**Hand-over after the visit: bomb disposal robot**

The customer fits out response vans for police forces. They want a six-wheeled, remotely driven bomb disposal robot with a gripper arm, so that nobody has to walk up to a suspect package. They supply the van, the operator's console and the tools. We deliver the robot, about 40 a year.

What it must do:
- Pick a 16 kg package off the road, hold it 700 mm ahead of the front wheels without tipping, and set it on a van floor 1 m up.
- Take hold of things up to 250 mm across. The operator must see the grip on video.
- Drive at 2 km/h or more, turn on the spot on asphalt with the package held, and run for 2 hours on a charge.
- Work by radio, or by cable from 80 m away.

What it must fit:
- Doorways 760 mm clear. Without the arm, no longer than 1.3 m.
- The van's two ramps, 200 mm wide at 600 mm centres, which slope 20 degrees. The ramps and winch allow 150 kg.
- Stones and kerb edges 90 mm high between the wheels.
- Their tools, each on a 25 mm tube with its own lead.
- Their 24 V charger and 75 ohm video.

Conditions: rain, salted roads, knocks against walls. It is charged inside the closed van, so battery ventilation must follow EN 62485-2. If the link drops or somebody hits stop, it must stand still and hold its load, with the pictures still running. With flat batteries, two people must be able to raise the arm and roll it home.

Money: they will pay about €40,000. We need a works cost under €16,000, and no more than €6,000 of tooling in all.

Our shop machines, welds and forms metal. Nearby we have foundries, forges, plastics and rubber moulders, laminators, printing bureaux, platers and electronics assemblers, plus the usual catalogue suppliers.

## Design

### A package held far out in front
The package weighs 157 N. I take 115 kg as the robot's design mass, so 131 kg loaded. Three cases size the machine:
- arm stretched out: can it tip, and can the arm hold?
- arm at the top, where a pushing actuator has least leverage
- turning on the spot, when the front and rear tyres scrub sideways

| Choice | Taken | Rejected, and why |
|---|---|---|
| Arm | two links, pivoted at the rear | One link at the nose: its reach depends on its height, so the robot must shuffle while it holds the package |
| Lifting | screw actuators | A gear motor on the shoulder needs 483 N m, twelve times the wrist's |
| Drive | one motor a side, chains to three wheels | Six hub motors: a wheel that grips alone has a third of the torque, and six brakes and controllers cost more |
| Body | folded, welded aluminium | A moulded shell: its tool would eat the tooling money, and the axles would still need metal |
| Cable reel | on the robot | At the van, the robot drags the cable round every corner |

The shoulder stands 500 mm behind the middle axle. The first link is 815 mm long, so at its lowest, 10° up, the elbow is still behind the front axle. The wrist lies 860 mm further on.

Stretched out, the package is 0.94 m ahead of the front axle: 157 × 0.94 = 148 N m. Two lead-acid batteries, 22 kg, stand 0.74 m behind that axle and give 22 × 9.81 × 0.74 = 160 N m. They balance the package alone; hull and wheels balance the arm. Lighter cells would cost more and give up that counterweight.

### Six driven wheels in a doorway
Three 320 mm tyres a side at 368.3 mm pitch keep the length down. Across, a 372 mm hull, 65 mm for chains and 94 mm of tyre make 372 + 2 × (65 + 94) = 690 mm.

The chains run outside the hull. A welded cover roofs them and turns down ahead of the front sprockets, which would otherwise lie open to fingers from above. The hubs turn on fixed 20 mm axles screwed into blind bosses, so no rotating shaft enters the hull at the wheels. With half the loaded weight on one wheel, an axle sees 643 N × 109 mm / 785 mm³ = 89 MPa. Sideways grip at 0.7 adds 450 N × 160 mm / 785 mm³ = 92 MPa. C45 yields at about 305 MPa, so it takes the sum of 181, or 200 at 129 kg, as a steady load; fatigue at the sharp corners of the axle's collar is still to be worked out.

Turning on the spot at a friction of 0.7, the outer four tyres resist with 4 × 214 × 0.7 × 0.368 = 221 N m. Over the 0.596 m track that is 371 N a side, or 59 N m at the wheels; rolling adds about 3. Each motor gives 36 N m, which 12 to 26 teeth raise to 71.5 N m after chain losses. Pinions of 13 teeth would give 66, too little for the 69 or so that the turn asks if the robot weighs 129 kg.

### Leverage at both ends of the lift

| Axis | Needs | Has |
|---|---|---|
| Wheels, each side | 62 N m, about 69 at 129 kg | 71.5, peak 108 |
| Shoulder, low | 157 × 1.80 + about 200 for the arm = 483 N m | 6,000 N × 0.229 m = 1,374 |
| Shoulder, top | 157 × 1.28 + about 130 = 331 N m | 6,000 × 0.086 = 516 |
| Elbow, links in line | 157 × 1.0 + about 65 = 222 N m | 4,500 × 0.063 = 284 |
| Wrist | 157 × 0.162 = 25 N m at the points | 40, clutch slips at 60 |
| Grip | a firm squeeze | 40 / 0.162 = 247 N at the points |

A king post and brace lift the shoulder actuator's pin well off the pivot, which gives it that leverage. Both actuators have no-back brakes, so a power cut leaves the load where it is.

The frame's legs are 25 × 25 × 2 tube. In mid-lift about 680 N acts across their ends, 336 mm beyond the cross tube: 340 × 336 / 1,308 = 87 MPa a leg, where S355 yields at 355. At both pivots, bronze bushes 20 mm long turn on a fixed 16 mm pin.

### Claw
Four hooked tines turn about one axis. One worm motor pitches the lower jaw. The other rides on that jaw and closes the upper one, so pitching never changes the squeeze. Both worms are self-locking. The points open to 2 × 162 × sin 67.5° = 299 mm. Pitch plus opening is limited in the controls, because the upper jaw's bar would otherwise meet the wrist plate.

The boom hides the grip from the main camera, so a small second one sits inside the lower jaw.

### Dry inside, but vented
Lids sit on foam squeezed from 4.8 to 3 mm over spacers. A rubber gaiter closes the slot for the shoulder actuator. Two hooded vents of 7 cm² each carry off the charging gas: air enters low in the tail and leaves high in the lid. The standard asks 4.7 each.

### Stop, link and leads
Stop button or lost link drops a contactor. Drives and arm lose power and the wheel brakes close, while radio and cameras stay live. A plugged port in the deck reaches the brake levers; another in the right side takes a crank for the shoulder.

Six arm cables plug into the tail, each with its own coding. They are clamped at a post, tied along the left leg, and hang in loops at elbow and wrist. The 100 m tether pays out through a guide above the tyres.

### What each piece is made of
At 40 a year every shape must come from stock, a program or a cheap mould.

| Pieces | Material | Process | What it asks |
|---|---|---|---|
| Hull, frames, lids, covers, trays | aluminium 5052-H32 | laser, fold, weld | 5 mm inside bends in 4 mm sheet |
| Rails, axle bosses, hubs, sprocket spacers | aluminium 6061-T6 | saw, turn | bosses finished after welding |
| Arm frame, boom, crossmember | S355 | saw, bend, weld | pivots reamed in line after welding |
| Guards, bumper | S355 tube | bend | one radius, 29 mm |
| Tines, wrist plate | S355 | laser, bore | flat profiles |
| Axles, pins, jaw hubs | C45 | turn, grind, broach | |
| Bushes | phosphor bronze | turn | |
| Gaiter, tip boots | CR rubber | simple two-part moulds | a core that strips out |
| Reel drum; reel cap | acetal; PA12 | turn; powder print | |

Wheels, chains, motors, actuators, batteries, drive controller, radio, cameras and lamps are bought. The arm driver and decoder boards are ours.

### Building and opening it
1. Weld hull, frame and boom; finish the bores; paint; press in the bushes.
2. Fit axles and hubs, then the power tray, then motors and chains from outside.
3. Fit the boards, then crossmember, batteries and shoulder actuator.
4. Add reel, lids, gaiter and guards.
5. Pin on the arm, bolt in the bench-built claw, plug in the cables, fit the wheels.

The lid's slot is open to the rear, so the lid comes off with the arm in place. A plug in the battery link is pulled before anyone works on the studs.

### Check against the brief

| Target | Verdict |
|---|---|
| 16 kg at 700 mm | Reach met, about 780 mm to the package's middle; every axis has the torque; full-load lift and tipping to be tested |
| From the road to 1 m | Reach met: the points touch the road with the first link 10° up and the boom about 30° down; they stand at about 1.17 m with the first link 70° up and the boom level, and the boom can rise further for a deep package |
| 250 mm grip | Opening met, about 295 mm between the rubber boots; holding a smooth hanging load to be tested |
| View of the grip | Second camera in the jaw; picture to be tested |
| 2 km/h | Met: 83 × 12 / 26 = 38.3 rpm, and 38.3 rpm × 1.005 m × 60 / 1,000 = 2.3 km/h |
| Turn on the spot | 62 of 71.5 N m at 115 kg, about 69 at 129; to be tested on asphalt |
| 2 hours | 35 Ah / 2 h = 17.5 A mean at best; to be tested |
| 80 m cable; radio | 100 m carried; the picture over it and the radio's range to be tested |
| 760 mm door, 1.3 m long | Met: 690 and 1,164 mm |
| Ramps | Width met: tyres run 251 to 345 mm from centre; 20° asks 131 × 9.81 × sin 20° = 440 N of 894 N, grip in the wet to be tested |
| 150 kg | Design mass 115 kg; a rough sum of the parts gives 129, or 145 with the package, which leaves 5 kg for guards and partition; to be weighed |
| 90 mm clearance | 101 mm under the chains on round tyres; to be measured with the guards on and the tyres loaded |
| 25 mm tool tube | Met: 25.7 mm holder, with a lead clip |
| 24 V charger, 75 ohm video | 24 V socket fitted, for 4 A behind a 5 A fuse and a diode, so the customer must tell us their charger's plug, current and voltage; camera leads are 75 ohm, but the tether is screened pairs, so its match to the console is to be tested |
| EN 62485-2 | Vent area met: 7 cm² against 4.7; distance to sparking parts missed: the stop button, key switch and charging socket stand about 70 mm from a battery, and for its six cells the standard asks 28.8 × ∛6 × ∛8 × ∛35 = 342 mm. The shoulder actuator's motor, about 35 mm ahead of a battery and only 12 mm with the arm fully raised, and the contactor, about 305 mm, miss it too. A partition must part them all from the batteries without blocking the air; other sparking parts and the van's own ventilation to be checked |
| Rain, salt, knocks | To be tested |
| Stop and flat-battery recovery | Provided; to be tested |
| Cost | Not costed, and nor is the tooling, chiefly rubber moulds and welding jigs; both need quotes before release, against €16,000 and €6,000; folded sheet, two drive motors, lead-acid cells and catalogue wheels serve it |

Weak spots: the chains are open from below, and hang 36 mm under the floor. The front sprockets are open from ahead too up to 180 mm above the road, and higher up through a 25 mm gap between cover and nose; the rear ones are open from behind up to 240 mm. Guards must keep the fingers of those who roll the robot home out of the sprockets; under the chains there is only 101 − 90 = 11 mm for them, less the tyres' squash. At 129 kg the turn asks about 69 of the 71.5 N m. That leaves only 2.5 N m for a guessed friction and for the weight of guards and partition, so the turn must be tested with both fitted. The arm driver's actuator stages must be proven before the first lift.

### Open chains and battery gas hold back the first robot
The model that follows has neither the partition nor the guards under the chains, and both hold up its release.

A chain's lower run of 368 mm may swing by 2%, or 7 mm. With 2 mm sheet under it, 11 − 7 − 2 = 2 mm remain for the tyres' squash. How the guards carry or clear a slack chain has to be worked out, then tried over stones. They must also close off the front sprockets from ahead and beside the nose, and the rear ones from behind.

The partition has to let the panel's cables through, and leave the shoulder actuator its swing and the air its way from tail to lid. Any way round its edge, from a battery to a spark, must be at least 342 mm long.

design.py (build123d, millimetres) builds the pieces and their assembly, and ends with product, the parts list, where each made piece names the folder of its shop programs. Its other words: bodies: what moves as one, the first standing still; joins: how the copies of a body hold; joints: a tree, each at 0 in the pose drawn; loops: pins that close a linkage; couples: gears, screws, belts and cables; rolls: how it runs on the floor; cables: drawn only; order: each copy with the way it comes from, and how far; show: about six seconds of the product at work; along: threaded on before the wire is fixed; bends: pressed aside as the other moves; carries: the load of its use; yearly: how many are made in a year; spec: the ratings, loads, sizes and flows of such a product; drives: what moves each axis; tools: tool points with their payload; harnesses: wires and cables with their ends, holds and runs, cut to length. Part 1 of 5:

FILE: design.py
from math import acos, asin, atan2, cos, degrees, hypot, pi, radians, sin, tan

from build123d import *


# Six-wheeled bomb disposal robot. Forward is -y, its left is +x, and the middle axle lies at y = 0.
# Pieces of the arm are drawn with X along their link, Y up from it and Z along its pivot.

# Hull
HULL_W, WALL, HULL_BEND = 372, 4, 5
FLOOR_Z, NOSE_Z, DECK_Z, BOX_Z = 137, 250, 321, 438
NOSE_Y, DECK_Y, BOX_Y = -413, -250, 30
TAIL_Y = 560
SIDE_X, INNER_X = HULL_W / 2, HULL_W / 2 - WALL
RIM_T, LID_T, OPENING_X = 6, 2, 166
GASKET_T, GASKET_GAP, LID_SPACER_D = 4.8, 3, 7  # foam, squeezed down to a spacer at each screw
TOP_Z = BOX_Z + RIM_T
LEDGE_Z, LID_Z = DECK_Z - LID_T - GASKET_GAP, TOP_Z + GASKET_GAP
DECK_LID_Y, DECK_OPENING_Y = (-247, 25), (-227, 5)
BOX_LID_Y, BOX_OPENING_Y = (30, 478), (56, 458)
DECK_SCREWS = [(x, y) for x in (-173, 0, 173) for y in (-237, 15)] + [(x, -111) for x in (-173, 173)]
BOX_SCREWS = [(-95, 43), (40, 43), (175, 43), (-60, 468), (60, 468)] + [(x, y) for x in (-175, 175) for y in (130, 290, 450)]
NOSE_SLOPE = atan2(DECK_Z - NOSE_Z, DECK_Y - NOSE_Y)
DECK_FRAME_Y = DECK_Y - (DECK_Z - LEDGE_Z - WALL / cos(NOSE_SLOPE)) / tan(NOSE_SLOPE)  # against the slope's underside
SCUPPER_L = 10  # drains the gutter round the deck lid
BREATHER_D, BREATHER_AT = 12, (118, 410)
DRAIN_Y = (-200, 525)
LID_BUFFER = (60, 12, 5)
RAM_SLOT_Y, RAM_SLOT_W = 230, 44
GAITER_Y, GAITER_W, GAITER_T, GAITER_SQUEEZE, GAITER_STRIP_T = (208, BOX_LID_Y[1]), 110, 2, 0.3, 3
GAITER_FOLDS = [(6, 318, 92, 35), (19, 318, 99, 42), (24, 312, 66, 29), (37, 312, 73, 36), (42, 306, 41, 23), (55, 306, 48, 30)]  # height, y, half length, half width
GAITER_NECK, GAITER_WALL, GAITER_GRIP = (60, 85), 2.3, 0.8
GAITER_MOUTH = 241  # along the actuator
GAITER_SCREWS = [(k * x, y) for k in (1, -1) for x, y in ((30, 218), (48.5, 335), (40, 444))]
RAIL_X, RAIL_SIZE, RAIL_T, RAIL_L = 120, 50, 5, 800  # inner rails
RAIL_Z = FLOOR_Z + WALL + RAIL_SIZE
NOSE_BAR_H, NOSE_BAR_T, NOSE_BOLT_X, GUARD_LOW_Z = 40, 10, 167, 163
STAY_W, STAY_T, STAY_Z = 18, 5, 232
GUARD_D, FRONT_GUARD_WALL, REAR_GUARD_WALL, GUARD_BEND = 16, 3, 2, 29
GUARD_X, GUARD_Z, GUARD_FRONT_Y, GUARD_KNEE_X, GUARD_LOW_X = 335, 338, -508, 266, 125
GUARD_LOW_Y = NOSE_Y - NOSE_BAR_T - GUARD_D / 2
GUARD_SCREW_X = (-90, -32, 0, 32, 90)
FOOT_Y, FOOT_T, FOOT_PITCH = (50, 100, 505), 5, 42
BUMPER_X, BUMPER_Y = 166, 628  # stands 44 behind the key and the stop button
FAIRLEAD_X, FAIRLEAD_D, FAIRLEAD_FOOT, FAIRLEAD_RISE, FAIRLEAD_STEM, FAIRLEAD_BEND = -145, 10, 50, 50, 115, 20
FAIRLEAD_EYE = (450, 14)  # angle and pitch of the pigtail, into which the tether is wound

# Running gear, measured outward from the hull's side
TYRE_D, TYRE_W, LUG_H, LUG_COUNT, RIM_SEAT_D, RIM_D = 320, 94, 7, 32, 152.4, 176
TRACK, AXLE_PITCH = 596, 368.3
AXLE_Z, AXLE_Y = TYRE_D / 2, (-AXLE_PITCH, 0, AXLE_PITCH)
AXLE_D, AXLE_COLLAR, AXLE_THREAD, AXLE_SHANK, AXLE_KEY, AXLE_PILOT = 20, 10, 16, 18, 8, (8.2, 11)
AXLE_BOSS_D, AXLE_BOSS_OUT, AXLE_BOSS_SPIGOT, WELD_PLAY = 32, 3, 16, 0.2
BEARING_D, BEARING_W, HUB_BORE = 42, 12, 38  # 6004
BEARING_FLOAT = 0.7  # behind the outer bearing, so that the nut clamps only the inner rings and their spacer
WHEEL_AT, DISC_T = TRACK / 2 - SIDE_X, 6
HUB_END, HUB_PILOT_D, HUB_D, HUB_FLANGE_D, HUB_FLANGE_T = 120, 52, 80, 119, 12
HUB_NECK_D, HUB_NECK = 56, (70, 95)
HUB_FACE = WHEEL_AT - DISC_T / 2
AXLE_SEAT = RAIL_X + RAIL_T - SIDE_X
AXLE_ENDS = (AXLE_SEAT + 12, HUB_END + 23)
AXLE_FLOOR = AXLE_ENDS[0] - 3.5
WHEEL_PCD, SPROCKET_PCD = 101.6, 66
PITCH, ROLLER_D, TOOTH_T, TEETH, PINION_TEETH, IDLER_TEETH = 12.7, 8.51, 7.2, 26, 12, 13  # chain 08B-1
CHAIN_GAP = 16
CHAIN_AT = [18.6 + k * (TOOTH_T + CHAIN_GAP) for k in range(2)]  # motor and rear chain run 10 from the hull, the front chain 14 from the tyres
HUB_SHOULDER = CHAIN_AT[1] + TOOTH_T / 2
MOTOR_CENTRES, MOTOR_RISE, MOTOR_LINKS, AXLE_LINKS = 207.62, 26, 52, 84  # from the front axle
MOTOR_Y, MOTOR_Z = AXLE_Y[0] + MOTOR_CENTRES * cos(radians(MOTOR_RISE)), AXLE_Z + MOTOR_CENTRES * sin(radians(MOTOR_RISE))
MOTOR_D, MOTOR_PCD, MOTOR_PLATE, MOTOR_PLATE_T, MOTOR_BOLTS = 110, 92, (160, 128), 4, (124, 100)
MOTOR_TRAVEL = 16  # 15 of it rearward, which takes up a pair of links
MOTOR_HOLE_Y = MOTOR_Y - 1 + MOTOR_TRAVEL / 2
PINION_AT, PINION_L, PINION_KEY_L = CHAIN_AT[0] - TOOTH_T / 2, 36, 32
IDLER_Y, IDLER_BORE, IDLER_W, IDLER_SPIGOT = (-9 * PITCH, 20 * PITCH), 15, 9, 12  # on a 6002 bearing
IDLER_Z = AXLE_Z + PITCH / 2 / sin(pi / TEETH) + PITCH / 2 / sin(pi / IDLER_TEETH)
SLIDE_T, SLIDE_W, SLIDE_ARM, SLIDE_TRAVEL, SLIDE_BOLT_Z = 5, 24, 39, 62, (186, 240)
SLIDE_PAD, SLIDE_PAD_Z = (12, 20, 100), sum(SLIDE_BOLT_Z) / 2
SLIDE_FACE, SLIDE_Y = SLIDE_PAD[0] + SLIDE_T, IDLER_Y[0] + SLIDE_ARM
SWING_ARM, SWING_CLAMP, SWING_ANGLE = 8 * PITCH, 62, 42  # the rear idler's arm
TENSIONER_BOLTS = [(SLIDE_Y, z) for z in SLIDE_BOLT_Z] + [(IDLER_Y[1] - SWING_ARM + r, IDLER_Z) for r in (0, SWING_CLAMP)]
CHAIN_COVER = [(-440, 180), (-440, 238), (-254, 319), (-50, 319), (-20, 300), (400, 300), (450, 240)]
CHAIN_COVER_W, CHAIN_COVER_T, CHAIN_COVER_BEND, CHAIN_COVER_CORNER = 50, 3, 4, 10

# Inside the hull
CROSSMEMBER_Y, CROSSMEMBER, CROSSMEMBER_T, CROSSMEMBER_BOLTS = 219, (320, 80, 40), 5, (290, 36)
TRAY_T, TRAY_W, TRAY_Y, TRAY_SCREWS = 2, 320, (-122, 172), (290, 220)
PILLAR_D, PILLAR_L, PILLARS = 12, 130, (190, 60)
SHELF, SHELF_Y = (320, 92), 112
SHELF_Z = RAIL_Z + TRAY_T + PILLAR_L
STANDOFF_L, BOARD_T = 12, 1.6
BOARD_Z = SHELF_Z + TRAY_T + STANDOFF_L
DRIVER_BOARD, DRIVER_X, DECODER_BOARD, DECODER_X, BOARD_MARGIN = (184, 90), 66, (126, 90), -95, 5
DRIVER_POST_X, MOTOR_PLUGS, PLUG_PEGS = 18, [(-44, 35), (0, 35)], [(3.2, -6.2), (3.2, 6.2)]  # Mega-Fit headers
BATTERY, BATTERY_X, BATTERY_Y, BATTERY_POST = (130, 195, 158), 99, 368, (41, 78)  # the shoulder actuator swings between them
BATTERY_TRAY_T, BATTERY_SCREW_Y, CLAMP_Y, CLAMP_T = 3, (300, 385), 385, 6
BATTERY_Z = RAIL_Z + BATTERY_TRAY_T
CLAMP, PAD_T, PAD_SQUEEZE = (2 * BATTERY_X + 30, 40), 6, 1.8
CLAMP_HEIGHT, BATTERY_LIP, BATTERY_BEND, BATTERY_PLAY = BATTERY[2] + PAD_T - PAD_SQUEEZE, 25, 4, 0.5
TERMINAL_FUSE, POST_H, STUD_H, RING_T = (30, 22, 18), 8, 20, 1.2
FUSE_BOX, FUSE_BOX_AT = (70, 100, 30), (85, -45)
FUSE_STUDS = {"in": (22, 38, 6), "drive": (-22, -38, 6), "arm": (-22, -2, 4), "control": (-22, 30, 4)}
CONTACTOR, CONTACTOR_AT = (64, 60, 30), (-45, -65)
CONTACTOR_STUDS = {"drive in": (20, -18, 6), "drive out": (-20, -18, 6), "arm in": (20, 18, 4), "arm out": (-20, 18, 4)}
CONTROLLER, CONTROLLER_AT = (160, 70, 30), (0, 112)
CONTROLLER_STUDS = {"plus": (-65, -22, 6), "minus": (-65, 0, 6), "arm minus": (-30, -22, 4), "control minus": (-5, -22, 4)}
RADIO, RADIO_AT = (110, 70, 36), (70, 280)
PANEL_X, PANEL_Z, PANEL_HOLE = (-60, -105, -150), 390, 22.3  # stop button, key switch, charging socket
SOCKET_X, SOCKET_Z, SOCKET_D, SOCKET_FLATS, SOCKET_OUT, SOCKET_IN = [150 - 28 * k for k in range(6)], 408, 16, 19, 10, 12  # the arm's sockets
REEL_GLAND = (-138, 44)
LOOM_AT, LOOM_RISE, LOOM_POST_T = (85, 556, 507), 41, 10  # where the hull holds the arm's cables
LOOM_CLAMP = (17, 2.5, 15, 6)  # bore, wall, width and screw of a P-clip
CRANK_PORT, CRANK_PORT_D = (216, 360), 40
BRAKE_PORT = (0, -200)
AIR_VENT_D, AIR_VENT_BORE, AIR_VENT_THREAD = 40, 32, 12
AIR_INLET, AIR_OUTLET = (-70, 190), (-100, 340)  # low in the tail and high in the lid; EN 62485-2 asks 4.7 cm2 of each for these batteries

# White frame
SHOULDER_Y, SHOULDER_Z, FRAME_RISE, FRAME_L = 500, 483, 25, 815
TUBE, TUBE_WALL, LEG_Z, LEG_OVER = 25, 2, 127, 17
FOOT_TUBE, FOOT_WALL, FOOT_L = 40, 3, 284
CROSS_AT, CROSS_W = 462, 35
POST_FOOT, POST_RISE, POST_L, BRACE_RISE = (3, FOOT_TUBE / 2), 52, 348, 47
APEX_PIN = (290, -42)  # along and across the king post
LUG_T, EYE_PIN, EYE_W, CLIP_PLAY = 5, 12, 24, 0.7
ELBOW_ANCHOR = (CROSS_AT, -43)
SHOULDER_ANCHOR_Z = 300
PIVOT_D, PIVOT_PLAY, BUSH_D, BUSH_L, BUSH_FLANGE, BOSS_COLLAR, BOSS_L, END_PLAY = 16, 0.06, 20, 20, 2, 4, 22, 0.5
EAR_T, EAR_W, EAR_HEEL, PIVOT_LEAD, VENT_D = 12, 56, 28, 0.4, 3
EAR_X = FOOT_L / 2 + BOSS_COLLAR + BUSH_FLANGE + END_PLAY
PIN_OVER, SHOULDER_LOCK, ELBOW_LOCK = 1.5, (6, 40), (5, 24)  # a pivot pin stands out of its fork, and a spring pin locks it to the right cheek alone
SHOULDER_PIN_L, ELBOW_PIN_L = 2 * (EAR_X + EAR_T + PIN_OVER), 2 * (LEG_Z + PIN_OVER) + TUBE
CRADLE, CRADLE_T, CRADLE_AT, CRADLE_SCREW_Z, CRADLE_SCREW_L = (76, 26, 80), 3, (492, 150), 17, 50

# Boom
BOOM_DROP, BOOM_L, ROOT_TUBE, ROOT_L = 37, 700, 30, 216
WRIST_T = 10
BOOM_PATH, BOOM_BEND = [(ROOT_TUBE / 2, 92), (80, 92), (450, (TUBE + WRIST_T) / 2), (BOOM_L, (TUBE + WRIST_T) / 2)], 100
BOOM_SPLAY = degrees(atan2(BOOM_PATH[1][1] - BOOM_PATH[2][1], BOOM_PATH[2][0] - BOOM_PATH[1][0]))
TIE_AT, LEVER_PIN, WRIST_BOLTS, LINE_EYE = 290, (205, -75), (625, 680), (526, -25)
SLEEVE_D, SLEEVE_HOLE = 12, 12.2
PILOT_AT, CLIP_AT = ((x, BOOM_PATH[1][1] - (x - BOOM_PATH[1][0]) * tan(radians(BOOM_SPLAY))) for x in (118, 328))
HOLDER_AT, HOLDER_DIP, HOLDER_D, HOLDER_WALL, HOLDER_SPAN, HOLDER_SCREWS = (305, 93), 5.5, 33.7, 4, (14, 134), (35, 85)
ACCESSORY_D, ACCESSORY_WALL, ACCESSORY_SPAN, CAP_D, CAP_L = 25, 3, (12, 282), 29, 14
SIGHT_D, SIGHT_SPAN, SIGHT_ANGLE = 12, (100, 182), 35
STRAP_AT, STRAP_DIP, STRAP_FOOT, STRAP_L, STRAP_W, STRAP_T = 55, 10, 60, 195, 40, 6
CAMERA_BOX, CAMERA_T, CAMERA_AT, CAMERA_BOLTS, CAMERA_FOOT = (140, 126, 120), 3, 146, (-40, 25), -8
COVER_SCREWS, COVER_SCREW_Z, LENS_Z, WINDOW_D, RISER_L = (-24, 24), 18, 51, 46, 23
WINDOW_T, CAMERA_GLAND, CAMERA_DRAIN, CAMERA_BEND, CAMERA_RIB_T, LAMP_STUD, LAMP_SEAL_T = 3, (45, 40), (-45, -43), 4, 8, 18, 1.5
SEAL_GAP, SEAL_SQUEEZE, SEAL_LIP, SEAL_GRIP, COVER_EAVES = 2.5, 1, 1, 5, 2
CAMERA_BASE = (CAMERA_BOX[0] / 2 - CAMERA_T - SEAL_GAP, CAMERA_BOX[1] / 2 - COVER_EAVES, CAMERA_BOX[2] - CAMERA_T - SEAL_GAP)  # half width, half depth, height
LAMP, LAMP_Y, LAMP_NECK = (196, 66, 98), 18, 12.5

# Claw
WRIST_AT, WRIST_DIP, WRIST_R = (860, -38), 6, 42
UPPER_JAW, LOWER_JAW = 36, -53
TINE_T, TINE_L, LOWER_TINE_Z, UPPER_TINE_Z = 6, 162, 36, 46
GRIP_R = 145  # the middle of the boots' ribs
TINE_BACK = [(36, 20), (100, 71), (142, 43), (TINE_L + 1, 1.5)]
TINE_FACE = [(TINE_L - 1, -1), (125, 24.5), (103, 33), (80, 26), (36, -6)]
BOOT_MOUTH, BOOT_SLANT, BOOT_WALL = (124, 45), -15, 1.2
BOOT_RIB, BOOT_RIB_PITCH, BOOT_RIBS = 1, 4, 10
BOOT_WAY = (Vector(TINE_FACE[0]) - Vector(TINE_FACE[1])).normalized()
JAW_BAR, JAW_BAR_PITCH, JAW_BAR_SLANT, UPPER_BAR_AT, LOWER_BAR_AT = (25, 12), 14, 37, (59, 24.5), (80, 40)
JAW_HUB_D, JAW_FLANGE_D, JAW_FLANGE_T, JAW_HUB_L, JAW_PCD, JAW_BUSH_D, JAW_SHAFT_D = 36, 58, 5, 25, 46, 40, 22
JAW_MOTOR_D, JAW_MOTOR_L, JAW_MOTOR_FLANGE, WORM_OFFSET, JAW_MOTOR_TURN = 44, 140, (52, 60), 40, 24
WORM_CASE_R, WORM_SPIGOT_D, WRIST_BUSH_D, WRIST_PLAY = 38, 30, 36, 1
JAW_MOTOR_PCD, WRIST_MOTOR_PCD, WORM_THREAD = 70, 60, 12
JAW_KEY, JAW_KEY_L, JAW_KEYWAY = 6, 22, JAW_SHAFT_D / 2 + 2.8  # DIN 6885; 95 MPa on the flank at 40 N m, 142 where the clutch slips
JAW_SHAFT_SEAT, JAW_MOTOR_W = (LOWER_TINE_Z - WRIST_T / 2 - gap for gap in (JAW_FLANGE_T, WRIST_PLAY))
JAW_SOCKET, JAW_CLIP_AT = (-JAW_MOTOR_FLANGE[1] - 4, 0, 28.5), (7 - JAW_MOTOR_L, -9, 24)  # on the motor's outer lower side
LOOP_CLIP, WRIST_CLIP = (7.5, 1, 10, 4), (4.3, 1, 10, 4)  # bore, wall, width and screw of a P-clip
LOOP_CLIP_AT, LOOP_CLIP_DIP = 650, 60  # where the wrist's cable loop leaves the boom
CLAW_CAMERA, CLAW_CAMERA_AT, CLAW_CAMERA_AIM, CLAW_CAMERA_SCREWS = (11, 16, 15), (47, 13), -20, 9  # inside the lower jaw

# Reel and aerial
REEL_X, REEL_Y, REEL_Z, REEL_POST_T, REEL_POST_W = -184, 50, 497, 15, 36
REEL_D, REEL_FLANGE_T, REEL_COLLAR, DRUM_D, DRUM_L, DRUM_PILOT, DRUM_PCD = 205, 3, 32, 70, 59, 40, 54
SPINDLE_D, SPINDLE_BORE, SPINDLE_ENDS = 20, 8.5, (-25, 106)
DRAG_GAP = 2
SPINDLE_SHOULDER = REEL_COLLAR + DRUM_L + DRAG_GAP
TETHER_HOLE_R = DRUM_D / 2 + 10
TETHER_D, COIL_D, TETHER_TAIL = 2.6, 150, 11
REEL_CAP, REEL_CAP_T, REEL_CAP_RIM = [(52, 18), (32, 35)], 2, 60  # radius and height inside, at the knee and at the top
KNOB_R, KNOB_ANGLE, KNOB_D, KNOB_L = 92, 28, 11, 45
AERIAL_Y, AERIAL_Z, AERIAL_L = 467, 412, 685

CLEAR = {3: 3.4, 4: 4.5, 5: 5.5, 6: 6.6, 8: 9, 10: 11, 16: 16.5, 40: 40.5}
CLINCH = {4: (5.4, 7.9, 2), 6: (8.7, 11, 4), 8: (10.5, 12.7, 5.5)}  # hole, body, height
FLATS = {3: 5.5, 4: 7, 5: 8, 6: 10, 8: 13, 10: 16, 12: 15, 16: 24, 22: 27, 40: 46}
KEYS = {3: 2, 4: 2.5, 5: 3, 6: 4, 8: 5}
WASHER_T, CLIP_TAB = 1.6, 2
ON_FACE = (Align.CENTER, Align.CENTER, Align.MIN)
UNDER_FACE = (Align.CENTER, Align.CENTER, Align.MAX)


def facing(point, way, x_dir=None):
    """A place whose Z points the given way."""
    return Location(Plane(point, x_dir=x_dir or ((0, 1, 0) if abs(way[0]) > 0.9 else (1, 0, 0)), z_dir=way))


def pivot(y, z, rise):
    """A link's place: on a pivot across the robot, rising so many degrees from straight ahead."""
    return facing((0, y, z), (-1, 0, 0), (0, -cos(radians(rise)), sin(radians(rise))))


def spot(place, x=0, y=0, z=0):
    return [round(v, 3) for v in (place * Pos(x, y, z)).position]


def way(place, x=0, y=0, z=0):
    return [round(v, 6) for v in (place * Pos(x, y, z)).position - place.position]


def strut(start, end):
    """The places of an actuator's case and rod between two pins."""
    rise = degrees(atan2(end[2] - start[2], start[1] - end[1]))
    return pivot(*start[1:], rise), pivot(*end[1:], rise)


FLIP = Rot(180, 0, 0)
UPRIGHT = facing((0, 0, 0), (0, 1, 0), (0, 0, -1))
FRAME = pivot(SHOULDER_Y, SHOULDER_Z, FRAME_RISE)
POST = FRAME * Pos(*POST_FOOT) * Rot(0, 0, POST_RISE)
BRACE = FRAME * Pos(CROSS_AT, TUBE / 2) * Rot(0, 0, 180 - BRACE_RISE)
BOOM = FRAME * Pos(FRAME_L, 0) * Rot(0, 0, -FRAME_RISE - BOOM_DROP)
HOLDER = BOOM * Pos(*HOLDER_AT) * Rot(0, 0, -HOLDER_DIP)
STRAP = BOOM * Pos(STRAP_AT, TUBE / 2) * Rot(0, 0, -STRAP_DIP) * UPRIGHT
HEAD = STRAP * Pos(0, CAMERA_AT, STRAP_T)
CLAW = BOOM * Pos(*WRIST_AT) * Rot(0, 0, -WRIST_DIP)
REEL = facing((REEL_X, REEL_Y, REEL_Z), (-1, 0, 0), (0, -1, 0)) * Rot(0, 0, KNOB_ANGLE)
SHOULDER_CASE, SHOULDER_ROD = strut((0, CROSSMEMBER_Y, SHOULDER_ANCHOR_Z), spot(POST, *APEX_PIN))
GAITER_AXIS = facing((0, CROSSMEMBER_Y, SHOULDER_ANCHOR_Z - LID_Z - LID_T), way(SHOULDER_CASE, 1), way(SHOULDER_CASE, y=1))  # the actuator's, from the lid's top
ELBOW_CASE, ELBOW_ROD = strut(spot(FRAME, *ELBOW_ANCHOR), spot(BOOM, *LEVER_PIN))

# Sawn box tubes: width in Y, height in Z, wall, start and end along X, and the mitre at each
BRACE_L = ((CROSS_AT - POST_FOOT[0]) * sin(radians(POST_RISE)) + (POST_FOOT[1] - TUBE / 2) * cos(radians(POST_RISE)) - TUBE / 2) / sin(radians(POST_RISE + BRACE_RISE))
TIE_HALF = BOOM_PATH[2][1] + (BOOM_PATH[2][0] - TIE_AT) * tan(radians(BOOM_SPLAY)) - TUBE / 2 / cos(radians(BOOM_SPLAY))
LEG_CUT = (TUBE, TUBE, TUBE_WALL, FOOT_TUBE / 2, FRAME_L + LEG_OVER, 0, 0)
FOOT_CUT = (FOOT_TUBE, FOOT_TUBE, FOOT_WALL, -FOOT_L / 2, FOOT_L / 2, 0, 0)
CROSS_CUT = (TUBE, CROSS_W, 3, TUBE / 2 - LEG_Z, LEG_Z - TUBE / 2, 0, 0)
POST_CUT = (TUBE, TUBE, TUBE_WALL, 0, POST_L, POST_RISE - 90, 0)
BRACE_CUT = (TUBE, TUBE, TUBE_WALL, 0, BRACE_L, 90 - BRACE_RISE, 90 - POST_RISE - BRACE_RISE)
ROOT_CUT = (ROOT_TUBE, ROOT_TUBE, TUBE_WALL, -ROOT_L / 2, ROOT_L / 2, 0, 0)
SPINE_CUT = (TUBE, TUBE, TUBE_WALL, ROOT_TUBE / 2, TIE_AT - TUBE / 2, 0, 0)
TIE_CUT = (TUBE, TUBE, TUBE_WALL, -TIE_HALF, TIE_HALF, -BOOM_SPLAY, BOOM_SPLAY)

# Screw actuators: closed length between the eyes, stroke, tube diameter and length, rod diameter
SHOULDER_ACTUATOR = (451, 172, 30, 335, 16)
ELBOW_ACTUATOR = (372, 187, 48, 280, 32)

GUARD_HALF = [(SIDE_X + FOOT_T, FOOT_Y[0], GUARD_Z), (GUARD_X, FOOT_Y[0], GUARD_Z), (GUARD_X, GUARD_FRONT_Y, GUARD_Z),
              (GUARD_KNEE_X, GUARD_FRONT_Y, GUARD_Z), (GUARD_LOW_X, GUARD_LOW_Y, GUARD_LOW_Z)]
FRONT_GUARD_PATH = GUARD_HALF + [(-x, y, z) for x, y, z in reversed(GUARD_HALF)]
REAR_GUARD_PATH, BUMPER_PATH = ([(-span / 2, 0, 0), (-span / 2, 0, out - FOOT_T), (span / 2, 0, out - FOOT_T), (span / 2, 0, 0)]
                                for span, out in ((FOOT_Y[2] - FOOT_Y[1], GUARD_X - SIDE_X), (2 * BUMPER_X, BUMPER_Y - TAIL_Y)))
FAIRLEAD_PATH = [(-FAIRLEAD_FOOT, 0, 0), (0, 0, 0), (FAIRLEAD_STEM * cos(radians(FAIRLEAD_RISE)), FAIRLEAD_STEM * sin(radians(FAIRLEAD_RISE)), 0)]
FAIRLEAD_CENTRE = Rot(0, 0, FAIRLEAD_RISE) * Pos(FAIRLEAD_STEM, FAIRLEAD_BEND)


# ---------------------------------------------------------------- shared shapes

def half_section(*points):
    """The half section of a round piece about Z, from (radius, z) corners."""
    with BuildSketch(Plane.XZ) as section:
        Polygon(*points, align=None)
    return section.sketch


def folded_section(plane, points, thickness, radius):
    """The section of folded sheet. The points run along the outside of the bends, turning left."""
    with BuildSketch(plane) as section:
        with BuildLine():
            FilletPolyline(*points, radius=radius + thickness)
            offset(amount=thickness, side=Side.LEFT)
        make_face()
    return section.sketch


def make_ring(outside, bore, length):
    with BuildPart() as ring:
        with BuildSketch():
            Circle(outside / 2)
            Circle(bore / 2, mode=Mode.SUBTRACT)
        extrude(amount=length)
    return ring.part


def make_box_tube(width, height, wall, start, end, start_mitre, end_mitre):
    first, last = (width / 2 * tan(radians(m)) for m in (start_mitre, end_mitre))
    with BuildPart() as tube:
        with BuildSketch(Plane.YZ.offset(start - width)):
            RectangleRounded(width, height, wall)
            Rectangle(width - 2 * wall, height - 2 * wall, mode=Mode.SUBTRACT)
        extrude(amount=end - start + 2 * width)
        with BuildSketch():
            Polygon((start - first, -width / 2), (end - last, -width / 2), (end + last, width / 2), (start + first, width / 2), align=None)
        extrude(amount=height, both=True, mode=Mode.INTERSECT)
    return tube.part


def make_flanged_bush(bore, outside, length, flange, flange_t):
    """Pressed in 0.05 tight, which closes the bore by as much; the flange stands on z = 0."""
    r, seat = bore / 2, outside / 2 + 0.025
    with BuildPart() as bush:
        revolve(half_section((r, -length), (seat - 0.3, -length), (seat, 0.8 - length), (seat, 0), (flange / 2, 0),
                             (flange / 2, flange_t), (r + 0.4, flange_t), (r, flange_t - 0.4)), Axis.Z)
    return bush.part


def make_screw_head(diameter, height):
    """The head of a screw that belongs to a bought unit; its lower half sinks into the unit's face."""
    with BuildPart() as head:
        Cylinder(diameter / 2, 2 * height)
        fillet(head.edges().sort_by(Axis.Z)[-1], height / 3)
        with BuildSketch(Plane.XY.offset(height)):
            RegularPolygon(diameter / 4, 6)
        extrude(amount=-height / 2, mode=Mode.SUBTRACT)
    return head.part


def make_tapped_bar(diameter, length, thread, depth):
    with BuildPart() as bar:
        Cylinder(diameter / 2, length, align=ON_FACE)
        with Locations(Pos(0, 0, length), FLIP):
            Hole(thread / 2, depth)
    return bar.part


# ---------------------------------------------------------------- hull

def make_hull_pan():
    """Slope, nose, floor and tail, folded from one strip."""
    fold = [(DECK_Y, DECK_Z), (NOSE_Y, NOSE_Z), (NOSE_Y, FLOOR_Z), (TAIL_Y, FLOOR_Z), (TAIL_Y, BOX_Z)]
    with BuildPart() as pan:
        extrude(folded_section(Plane.YZ, fold, WALL, HULL_BEND), amount=INNER_X, both=True)
        with BuildSketch(Plane.XZ.offset(-NOSE_Y)):
            with Locations((-NOSE_BOLT_X, GUARD_LOW_Z), (NOSE_BOLT_X, GUARD_LOW_Z), (0, STAY_Z)):
                Circle(CLINCH[8][0] / 2)
        extrude(amount=-WALL, mode=Mode.SUBTRACT)
        with BuildSketch(Plane.XZ.offset(-TAIL_Y)):  # the arm's sockets, the bumper's nuts, 22 mm panel switches, the radio's screws and the air inlet
            with Locations(*[(x, SOCKET_Z) for x in SOCKET_X]):
                Circle(SOCKET_D / 2 + 0.1)
            with Locations((0, GUARD_Z)), GridLocations(2 * BUMPER_X, FOOT_PITCH, 2, 2):
                Circle(CLINCH[6][0] / 2)
            with Locations(*[(x, PANEL_Z) for x in PANEL_X]):
                Circle(PANEL_HOLE / 2)
            with Locations(RADIO_AT), Locations(*unit_holes(RADIO)):
                Circle(CLEAR[4] / 2)
            with Locations(AIR_INLET):
                Circle(CLEAR[AIR_VENT_D] / 2)
        extrude(amount=WALL, mode=Mode.SUBTRACT)
        with Locations(*[(0, y, FLOOR_Z + WALL) for y in DRAIN_Y]):
            Hole(BREATHER_D / 2, WALL)  # M12 x 1.5
    return pan.part


def make_hull_side(aerial):
    with BuildPart() as side:
        with BuildSketch(Plane.YZ) as plate:
            Polygon((NOSE_Y, FLOOR_Z), (TAIL_Y, FLOOR_Z), (TAIL_Y, BOX_Z), (BOX_Y, BOX_Z), (BOX_Y, LEDGE_Z), (BOX_Y - SCUPPER_L, LEDGE_Z), (BOX_Y - SCUPPER_L, DECK_Z),
                    (DECK_Y, DECK_Z), (NOSE_Y, NOSE_Z), align=None)
            fillet(plate.vertices().filter_by(lambda v: v.Y <= NOSE_Z), HULL_BEND + WALL)
            with Locations(*[(y, AXLE_Z) for y in AXLE_Y]):
                Circle((AXLE_BOSS_D + WELD_PLAY) / 2, mode=Mode.SUBTRACT)
            with Locations((MOTOR_HOLE_Y, MOTOR_Z)):  # the motor goes in from outside
                SlotCenterToCenter(MOTOR_TRAVEL, MOTOR_D + 6, mode=Mode.SUBTRACT)
                with GridLocations(*MOTOR_BOLTS, 2, 2):
                    Circle(CLINCH[6][0] / 2, mode=Mode.SUBTRACT)
            with Locations(*[(y, GUARD_Z) for y in FOOT_Y]), GridLocations(0, FOOT_PITCH, 1, 2):
                Circle(CLINCH[6][0] / 2, mode=Mode.SUBTRACT)
            with Locations(*TENSIONER_BOLTS):
                Circle(CLINCH[8][0] / 2, mode=Mode.SUBTRACT)
            if aerial:
                with Locations((AERIAL_Y, AERIAL_Z)):
                    Circle(CLEAR[16] / 2, mode=Mode.SUBTRACT)
            else:
                with Locations(CRANK_PORT):  # a 6 mm key winds the arm up from here when the batteries are dead
                    Circle(CRANK_PORT_D / 2, mode=Mode.SUBTRACT)
        extrude(amount=WALL)
    return side.part


def make_left_side():
    return make_hull_side(aerial=True)


def make_right_side():
    return make_hull_side(aerial=False)


def make_box_front():
    with BuildPart() as front:
        Box(2 * INNER_X, WALL, BOX_Z - LEDGE_Z + RIM_T, align=(Align.CENTER, Align.MIN, Align.MAX))
        with Locations(facing((BREATHER_AT[0], 0, BREATHER_AT[1] - BOX_Z), (0, -1, 0))):
            Hole(BREATHER_D / 2)  # M12 x 1.5
    return front.part


def make_chain_cover():
    """Roofs the gap between hull and tyres, over the pinion, both idlers and the rear chain, and turns down ahead of the front sprockets."""
    with BuildPart() as cover:
        with BuildLine(Plane.YZ) as line:
            FilletPolyline(*CHAIN_COVER, radius=CHAIN_COVER_BEND + CHAIN_COVER_T / 2)
        with BuildSketch(Plane.XY.offset(CHAIN_COVER[0][1])):
            with Locations((0, CHAIN_COVER[0][0])):
                Rectangle(CHAIN_COVER_W, CHAIN_COVER_T)
        sweep(path=line.wire())
        corners = cover.edges().filter_by(lambda edge: abs(edge.length - CHAIN_COVER_T) < 0.01)
        fillet(corners.sort_by(Axis.Z)[:2] + corners.sort_by(Axis.Y)[-2:], CHAIN_COVER_CORNER)
    return cover.part


def make_deck_plate(half_width, span, thickness, hole, opening, corner=2):
    """The deck's frame, gasket and lid share one pattern of holes."""
    with BuildPart() as plate:
        with BuildSketch() as outline:
            with Locations((0, sum(span) / 2)):
                Rectangle(2 * half_width, span[1] - span[0])
            if corner:
                fillet(outline.vertices(), corner)
            with Locations(*DECK_SCREWS):
                Circle(hole / 2, mode=Mode.SUBTRACT)
            if opening:
                with Locations((0, sum(DECK_OPENING_Y) / 2)):
                    RectangleRounded(2 * OPENING_X - 4, DECK_OPENING_Y[1] - DECK_OPENING_Y[0], 12, mode=Mode.SUBTRACT)
        extrude(amount=thickness)
    return plate.part


def make_deck_frame():
    return make_deck_plate(INNER_X, (DECK_FRAME_Y, BOX_Y), RIM_T, 4, opening=True, corner=0)


def make_deck_gasket():
    return make_deck_plate(INNER_X - 1, DECK_LID_Y, GASKET_T, LID_SPACER_D, opening=True)


def make_deck_lid():
    with BuildPart() as lid:
        add(make_deck_plate(INNER_X - 1, DECK_LID_Y, LID_T, CLEAR[4], opening=False))
        with Locations(BRAKE_PORT):  # a finger frees both wheel brakes from here
            Hole(CRANK_PORT_D / 2)
    return lid.part


def box_opening():
    front, back = BOX_OPENING_Y
    with BuildSketch() as opening:
        Polygon((-100, front), (OPENING_X, front), (OPENING_X, back), (-OPENING_X, back), (-OPENING_X, front + 44), align=None)
        fillet(opening.vertices(), 6)
    return opening.sketch


def make_top_frame():
    with BuildPart() as frame:
        with BuildSketch():
            with Locations((0, (BOX_Y + TAIL_Y) / 2)):
                RectangleRounded(HULL_W + 6, TAIL_Y - BOX_Y + 6, 4)
            add(box_opening(), mode=Mode.SUBTRACT)
        extrude(amount=RIM_T)
        with Locations(*BOX_SCREWS):
            Hole(4 / 2)
        with Locations(REEL_GLAND):
            Hole(12 / 2)  # M12 x 1.5
    return frame.part


def make_box_cover(thickness, gasket):
    front, back = BOX_LID_Y
    ear = SHOULDER_Y - EAR_W / 2 - 6
    with BuildPart() as cover:
        with BuildSketch() as outline:
            Polygon((-100, front), (SIDE_X, front), (SIDE_X, ear), (EAR_X - 6, ear), (EAR_X - 6, back), (6 - EAR_X, back),
                    (6 - EAR_X, ear), (-SIDE_X, ear), (-SIDE_X, front + 66), align=None)
            fillet(outline.vertices(), 3)
            with Locations(*BOX_SCREWS):
                Circle((LID_SPACER_D if gasket else CLEAR[4]) / 2, mode=Mode.SUBTRACT)
            if gasket:
                with Locations((0, (BOX_OPENING_Y[0] + 44 + ear - 12) / 2)):
                    RectangleRounded(2 * OPENING_X, ear - BOX_OPENING_Y[0] - 56, 6, mode=Mode.SUBTRACT)
            else:
                with Locations((0, back)):  # open to the rear, so that the lid comes off with the arm in place
                    SlotOverall(2 * (back - RAM_SLOT_Y), RAM_SLOT_W, rotation=90, mode=Mode.SUBTRACT)
                with Locations(*GAITER_SCREWS):
                    Circle(CLINCH[4][0] / 2, mode=Mode.SUBTRACT)
                with Locations(AIR_OUTLET):
                    Circle(CLEAR[AIR_VENT_D] / 2, mode=Mode.SUBTRACT)
        extrude(amount=thickness)
    return cover.part


def make_box_gasket():
    return make_box_cover(GASKET_T, gasket=True)


def make_box_lid():
    return make_box_cover(LID_T, gasket=False)


def gaiter_flange():
    with BuildSketch() as flange:
        with Locations((0, sum(GAITER_Y) / 2)):
            RectangleRounded(GAITER_W, GAITER_Y[1] - GAITER_Y[0], 12)
        with Locations(*GAITER_SCREWS):
            Circle(CLEAR[4] / 2, mode=Mode.SUBTRACT)
    return flange.sketch


def make_gaiter():
    """Shuts the lid's slot. Its neck is stretched 5.6 % over the shoulder actuator's tube, and its folds follow that from 14 to 42 degrees of lean."""
    _, lean, rise = way(SHOULDER_CASE, 1)
    r = SHOULDER_ACTUATOR[2] / 2 - GAITER_GRIP
    with BuildPart() as gaiter:
        extrude(gaiter_flange(), amount=GAITER_T)
        with Locations((0, GAITER_Y[1])):  # a tongue fills the slot over the lid's gasket
            Box(RAM_SLOT_W, 26, LID_T, align=(Align.CENTER, Align.MAX, Align.MAX))
        for wall, drop, mode in ((0, 0, Mode.ADD), (GAITER_WALL, 1, Mode.SUBTRACT)):
            folds = [(z - drop, y, a - wall, b - wall) for z, y, a, b in GAITER_FOLDS]
            neck = [(z, CROSSMEMBER_Y + (LID_Z + LID_T + z - SHOULDER_ANCHOR_Z) * lean / rise, r / rise + GAITER_WALL - wall, r + GAITER_WALL - wall)
                    for z in (GAITER_NECK[0] - drop, GAITER_NECK[1])]
            for z, y, a, b in [(0, *folds[0][1:]), *folds, *neck]:
                with BuildSketch(Plane((0, y, z))):
                    Ellipse(a, b, rotation=90)
            loft(ruled=True, mode=mode)
        split(bisect_by=Plane(GAITER_AXIS).offset(GAITER_MOUTH), keep=Keep.BOTTOM)
    return gaiter.part


def make_gaiter_strip():
    """Two clamp the gaiter's flange to the lid; turned over, the left one makes the right."""
    _, y, a, b = GAITER_FOLDS[0]
    with BuildPart() as strip:
        with BuildSketch():
            add(gaiter_flange())
            with Locations((0, y)):
                SlotOverall(2 * a + 2, 2 * b + 2, rotation=90, mode=Mode.SUBTRACT)
            split(bisect_by=Plane.YZ.offset(0.5))
        extrude(amount=GAITER_STRIP_T / 2, both=True)
    return strip.part


def make_lid_buffer():
    with BuildPart() as buffer:
        with BuildSketch():
            RectangleRounded(*LID_BUFFER[:2], 2)
        extrude(amount=LID_BUFFER[2])
    return buffer.part


def make_lug(base, height, head, hole, thickness, heel=0):
    """A lug round a pin at the origin; its base lies below, along X, and the heel lengthens it toward -X."""
    toe, back = (Vector(head, 0).rotate(Axis.Z, degrees(acos(head / hypot(x, height)) - atan2(height, x))) for x in (base / 2, base / 2 + heel))
    with BuildPart() as lug:
        with BuildSketch():
            with BuildLine():
                Polyline((-back.X, back.Y), (-base / 2 - heel, -height), (base / 2, -height), toe)
                ThreePointArc(toe, (0, head), (-back.X, back.Y))
            make_face()
        extrude(amount=thickness)
        Hole(hole / 2)
    return lug.part


def make_shoulder_ear():
    with BuildPart() as ear:
        add(make_lug(EAR_W, SHOULDER_Z - TOP_Z, 22, PIVOT_D, EAR_T, EAR_HEEL))
        with Locations(facing((0, 0, EAR_T / 2), (1, 0, 0))):
            Hole(SHOULDER_LOCK[0] / 2)
    return ear.part


def make_reel_post():
    return make_lug(REEL_POST_W, REEL_Z - TOP_Z, 17, CLEAR[16], REEL_POST_T)


def make_loom_post():
    return make_lug(26, LOOM_SCREW.position.Z - TOP_Z, 9, LOOM_CLAMP[3], LOOM_POST_T)


def make_inner_rail():
    """Drilled alike from both ends, so that one piece serves left and right."""
    with BuildPart() as rail:
        with BuildSketch(Plane.YZ):
            Polygon((0, 0), (RAIL_SIZE, 0), (RAIL_SIZE, RAIL_T), (RAIL_T, RAIL_T), (RAIL_T, RAIL_SIZE), (0, RAIL_SIZE), align=None)
        extrude(amount=RAIL_L / 2, both=True)
        with Locations(*[facing((y, 0, RAIL_Z - AXLE_Z), (0, -1, 0)) for y in AXLE_Y]):
            Hole(CLEAR[AXLE_BOSS_SPIGOT] / 2)
        for end in (-1, 1):
            with Locations(*[(end * y, TRAY_SCREWS[0] / 2 - RAIL_X) for y in (TRAY_SCREWS[1] / 2, *BATTERY_SCREW_Y)]):
                Hole(4 / 2)
            with Locations((end * CROSSMEMBER_Y, CROSSMEMBER_BOLTS[0] / 2 - RAIL_X)), GridLocations(CROSSMEMBER_BOLTS[1], 0, 2, 1):
                Hole(CLINCH[8][0] / 2)
    return rail.part


def make_nose_bar():
    with BuildPart() as bar:
        Box(HULL_W, NOSE_BAR_H, NOSE_BAR_T)
        with Locations((0, GUARD_LOW_Z - FLOOR_Z - NOSE_BAR_H / 2)):
            with GridLocations(2 * NOSE_BOLT_X, 0, 2, 1):
                Hole(CLEAR[8] / 2)
            with Locations(*[(x, 0) for x in GUARD_SCREW_X]):
                Hole(6 / 2)
    return bar.part


def make_nose_stay():
    with BuildPart() as stay:
        with BuildSketch():
            with Locations((0, (STAY_Z - GUARD_LOW_Z) / 2 + 1)):
                RectangleRounded(STAY_W, STAY_Z - GUARD_LOW_Z + 22, 3)
            Circle(CLEAR[6] / 2, mode=Mode.SUBTRACT)
            with Locations((0, STAY_Z - GUARD_LOW_Z)):
                Circle(CLEAR[8] / 2, mode=Mode.SUBTRACT)
        extrude(amount=STAY_T)
    return stay.part


def make_stay_spacer():
    return make_ring(14, 9, NOSE_BAR_T + GUARD_D - WASHER_T)


def make_guard(path, wall, screws=()):
    with BuildPart() as guard:
        with BuildLine() as line:
            FilletPolyline(*path, radius=GUARD_BEND)
        with BuildSketch(Plane(path[0], z_dir=Vector(path[1]) - Vector(path[0]))):
            Circle(GUARD_D / 2)
            Circle(GUARD_D / 2 - wall, mode=Mode.SUBTRACT)
        sweep(path=line.wire())
        for x in screws:
            with Locations(facing((x, GUARD_LOW_Y, GUARD_LOW_Z), (0, -1, 0))):
                Hole(CLEAR[6] / 2, GUARD_D)
    return guard.part


def make_front_guard():
    return make_guard(FRONT_GUARD_PATH, FRONT_GUARD_WALL, GUARD_SCREW_X)


def make_rear_guard():
    return make_guard(REAR_GUARD_PATH, REAR_GUARD_WALL)


def make_tail_bumper():
    return make_guard(BUMPER_PATH, REAR_GUARD_WALL)


def make_fairlead():
    """Its eye leads the tether off above the tyres, and drops it behind and between them."""
    angle, pitch = FAIRLEAD_EYE
    with BuildPart() as eye:
        with BuildLine():
            Helix(pitch, pitch * angle / 360, FAIRLEAD_BEND, lefthand=True)
        with BuildSketch(Plane.XZ):
            with Locations((FAIRLEAD_BEND, 0)):
                Circle(FAIRLEAD_D / 2)
        sweep(is_frenet=True)
    with BuildPart() as fairlead:
        with BuildLine():
            FilletPolyline(*FAIRLEAD_PATH, radius=FAIRLEAD_BEND)
        with BuildSketch(Plane.YZ.offset(-FAIRLEAD_FOOT)):
            Circle(FAIRLEAD_D / 2)
        sweep()
        with Locations(FAIRLEAD_CENTRE * Rot(0, 0, -90) * FLIP):
            add(eye.part)
    return fairlead.part


def make_guard_foot():
    with BuildPart() as foot:
        with BuildSketch():
            SlotOverall(FOOT_PITCH + 24, 28, rotation=90)
            Circle(2, mode=Mode.SUBTRACT)  # vents the tube
            with GridLocations(0, FOOT_PITCH, 1, 2):
                SlotOverall(9, CLEAR[6], mode=Mode.SUBTRACT)
        extrude(amount=FOOT_T)
    return foot.part


def make_crossmember():
    length, width, height = CROSSMEMBER
    with BuildPart() as channel:
        Box(length, width, height, align=ON_FACE)
        with Locations((0, 0, CROSSMEMBER_T)):
            Box(length, width - 2 * CROSSMEMBER_T, height, align=ON_FACE, mode=Mode.SUBTRACT)
        with GridLocations(*CROSSMEMBER_BOLTS, 2, 2):
            Hole(CLEAR[8] / 2)
    return channel.part


def make_anchor_lug():
    return make_lug(66, SHOULDER_ANCHOR_Z - RAIL_Z - CROSSMEMBER_T, 17, EYE_PIN, LUG_T)


def unit_holes(size):
    """An electrical unit is screwed down by a tab at two opposite corners."""
    return [(k * (size[0] / 2 - 10), -k * (size[1] / 2 + 8)) for k in (-1, 1)]


def board_holes(size):
    end = size[0] / 2 - BOARD_MARGIN
    return [(x, j * (size[1] / 2 - BOARD_MARGIN)) for x in ((-end, DRIVER_POST_X, end) if size == DRIVER_BOARD else (-end, end)) for j in (-1, 1)]


UNIT_SCREWS = [(x + u, y + v) for size, (x, y) in ((FUSE_BOX, FUSE_BOX_AT), (CONTACTOR, CONTACTOR_AT), (CONTROLLER, CONTROLLER_AT)) for u, v in unit_holes(size)]
BOARD_SCREWS = [(x + u, v) for size, x in ((DRIVER_BOARD, DRIVER_X), (DECODER_BOARD, DECODER_X)) for u, v in board_holes(size)]


def make_power_tray():
    with BuildPart() as tray:
        with BuildSketch():
            with Locations((0, sum(TRAY_Y) / 2)):
                RectangleRounded(TRAY_W, TRAY_Y[1] - TRAY_Y[0], 8)
            with GridLocations(*TRAY_SCREWS, 2, 2):
                Circle(CLEAR[4] / 2, mode=Mode.SUBTRACT)
            with Locations((0, SHELF_Y)), GridLocations(*PILLARS, 2, 2):
                Circle(CLEAR[4] / 2, mode=Mode.SUBTRACT)
            with Locations(*UNIT_SCREWS):
                Circle(CLINCH[4][0] / 2, mode=Mode.SUBTRACT)
        extrude(amount=TRAY_T)
    return tray.part


def make_pillar():
    return make_tapped_bar(PILLAR_D, PILLAR_L, 4, 12)


def make_board_shelf():
    with BuildPart() as shelf:
        with BuildSketch():
            RectangleRounded(*SHELF, 4)
            with GridLocations(*PILLARS, 2, 2):
                Circle(CLEAR[4] / 2, mode=Mode.SUBTRACT)
            with Locations(*BOARD_SCREWS):
                Circle(CLEAR[3] / 2, mode=Mode.SUBTRACT)
        extrude(amount=TRAY_T)
    return shelf.part


def make_board(size):
    with BuildPart() as board:
        with BuildSketch():
            Rectangle(*size)
            with Locations(*board_holes(size)):
                Circle(3.2 / 2, mode=Mode.SUBTRACT)
        extrude(amount=BOARD_T)
    return board.part


def make_driver_board():
    with BuildPart() as board:
        add(make_board(DRIVER_BOARD))
        with Locations(*MOTOR_PLUGS), Locations(*PLUG_PEGS):
            Hole(3 / 2)
    return board.part


def make_decoder_board():
    return make_board(DECODER_BOARD)


def make_battery_tray():
    flat, bend, lip = BATTERY_X + BATTERY[0] / 2, BATTERY_BEND, BATTERY_LIP
    half, side = (size + bend + BATTERY_TRAY_T for size in (BATTERY[1] / 2, flat))
    with BuildPart() as tray:
        extrude(folded_section(Plane.XZ, [(-side, lip), (-side, 0), (side, 0), (side, lip)], BATTERY_TRAY_T, bend), amount=55, both=True)
        Box(2 * flat, 2 * half, 2 * lip, mode=Mode.SUBTRACT)
        extrude(folded_section(Plane.YZ, [(-half, lip), (-half, 0), (half, 0), (half, lip)], BATTERY_TRAY_T, bend), amount=flat, both=True)
        with Locations(*[(k * TRAY_SCREWS[0] / 2, y - BATTERY_Y, BATTERY_TRAY_T) for k in (-1, 1) for y in BATTERY_SCREW_Y]):
            CounterSinkHole(CLEAR[4] / 2, 9 / 2, counter_sink_angle=90)
        with Locations((0, CLAMP_Y - BATTERY_Y)):
            Hole(CLINCH[8][0] / 2)
    return tray.part


def make_battery_clamp():
    with BuildPart() as clamp:
        Box(*CLAMP, CLAMP_T)
        Hole(CLEAR[8] / 2)
    return clamp.part


def make_clamp_pad():
    with BuildPart() as pad:
        Box(*CLAMP, PAD_T, align=ON_FACE)
        Hole(16 / 2)
    return pad.part


def make_clamp_spacer():
    return make_ring(14, 9, CLAMP_HEIGHT - BATTERY_TRAY_T)


def make_battery_stop():
    """A channel between the batteries, which keeps them apart and square over their whole length."""
    half = BATTERY_X - BATTERY[0] / 2 - BATTERY_PLAY
    fold = [(-half, BATTERY_LIP), (-half, 0), (half, 0), (half, BATTERY_LIP)]
    with BuildPart() as stop:
        extrude(folded_section(Plane.XZ, fold, BATTERY_TRAY_T, BATTERY_BEND), amount=BATTERY[1] / 2 - 5, both=True)
        with Locations((0, CLAMP_Y - BATTERY_Y)):
            Hole(CLEAR[8] / 2)
    return stop.part

# ---------------------------------------------------------------- running gear

def make_axle_boss():
    """Welded into the inner rail and all round in the hull's side. Its bore is blind, so the hull needs no seal here."""
    r, spigot, bore, thread = AXLE_BOSS_D / 2, AXLE_BOSS_SPIGOT / 2, AXLE_D / 2, AXLE_THREAD / 2
    end, step = AXLE_SEAT - RAIL_T, -AXLE_SHANK - 2
    with BuildPart() as boss:
        revolve(half_section((0, end), (spigot - 1, end), (spigot, end + 1), (spigot, AXLE_SEAT), (r, AXLE_SEAT), (r, AXLE_BOSS_OUT - 0.5), (r - 0.5, AXLE_BOSS_OUT),
                             (bore, AXLE_BOSS_OUT), (bore, step), (bore - 0.25, step), (thread, step - 1.05), (thread, AXLE_FLOOR), (0, AXLE_FLOOR)), Axis.Z)
    return boss.part


def make_stub_axle():
    """An 8 mm key in its end screws it into the boss at 60 N m, and holds it while the hub's nut is tightened to 30 or undone."""
    seat, shank, thread, collar = AXLE_D / 2, AXLE_D / 2 - 0.02, AXLE_THREAD / 2, AXLE_BOSS_D / 2 - 0.5
    inner, outer = AXLE_ENDS
    with BuildPart() as axle:
        revolve(half_section((0, inner), (thread - 1.5, inner), (thread, inner + 1.5), (thread, -AXLE_SHANK), (shank - 0.3, -AXLE_SHANK), (shank, 1 - AXLE_SHANK),
                             (shank, AXLE_BOSS_OUT), (collar, AXLE_BOSS_OUT), (collar, AXLE_COLLAR - 2), (13.5, AXLE_COLLAR - 2), (13.5, AXLE_COLLAR), (seat, AXLE_COLLAR),
                             (seat, HUB_END - 4), (seat - 0.5, HUB_END - 3), (thread, HUB_END - 3), (thread, outer - 1.5), (thread - 1.5, outer), (0, outer)), Axis.Z)
        with Locations((0, 0, outer)):
            Hole(AXLE_PILOT[0] / 2, AXLE_PILOT[1])
        with BuildSketch(Plane.XY.offset(outer)):
            RegularPolygon(AXLE_KEY / 2, 6, major_radius=False)
        extrude(amount=-AXLE_KEY, mode=Mode.SUBTRACT)
    return axle.part


def make_bearing_spacer():
    return make_ring(25, 21, HUB_END - AXLE_COLLAR - 2 * BEARING_W)


def make_wheel_hub():
    """Takes a wheel with four holes on 101.6, and two 6004 bearings in N7 seats: the inner one is pressed to its shoulder, the outer one by both rings up to the spacer."""
    pilot, seat, back = HUB_PILOT_D / 2 - 0.04, BEARING_D / 2 - 0.01, HUB_FACE - HUB_FLANGE_T
    seat_floor = HUB_END - BEARING_W - BEARING_FLOAT
    with BuildPart() as hub:
        revolve(half_section((seat + 0.5, AXLE_COLLAR), (pilot - 1, AXLE_COLLAR), (pilot, AXLE_COLLAR + 1), (pilot, HUB_SHOULDER), (HUB_D / 2, HUB_SHOULDER),
                             (HUB_D / 2, HUB_NECK[0]), (HUB_NECK_D / 2, HUB_NECK[0]), (HUB_NECK_D / 2, HUB_NECK[1]), (HUB_D / 2, HUB_NECK[1]),
                             (HUB_D / 2, back), (HUB_FLANGE_D / 2, back), (HUB_FLANGE_D / 2, HUB_FACE), (pilot, HUB_FACE), (pilot, HUB_END - 1),
                             (pilot - 1, HUB_END), (seat + 0.5, HUB_END), (seat, HUB_END - 0.5), (seat, seat_floor), (HUB_BORE / 2, seat_floor),
                             (HUB_BORE / 2, AXLE_COLLAR + BEARING_W), (seat, AXLE_COLLAR + BEARING_W), (seat, AXLE_COLLAR + 0.5)), Axis.Z)
        with Locations((0, 0, HUB_FACE)), PolarLocations(WHEEL_PCD / 2, 4, 45):
            Hole(8 / 2, HUB_FLANGE_T)
        with Locations((0, 0, HUB_SHOULDER)), PolarLocations(SPROCKET_PCD / 2, 4):
            Cylinder(6 / 2, 17, align=ON_FACE, mode=Mode.SUBTRACT)
    return hub.part


def make_sprocket_spacer(length):
    with BuildPart() as spacer:
        Cylinder(HUB_D / 2 - 0.5, length, align=ON_FACE)
        Hole(HUB_PILOT_D / 2)
        with PolarLocations(SPROCKET_PCD / 2, 4):
            Hole(CLEAR[6] / 2)
    return spacer.part


def make_short_spacer():
    return make_sprocket_spacer(CHAIN_GAP)


def make_long_spacer():
    return make_sprocket_spacer(CHAIN_GAP + TOOTH_T)
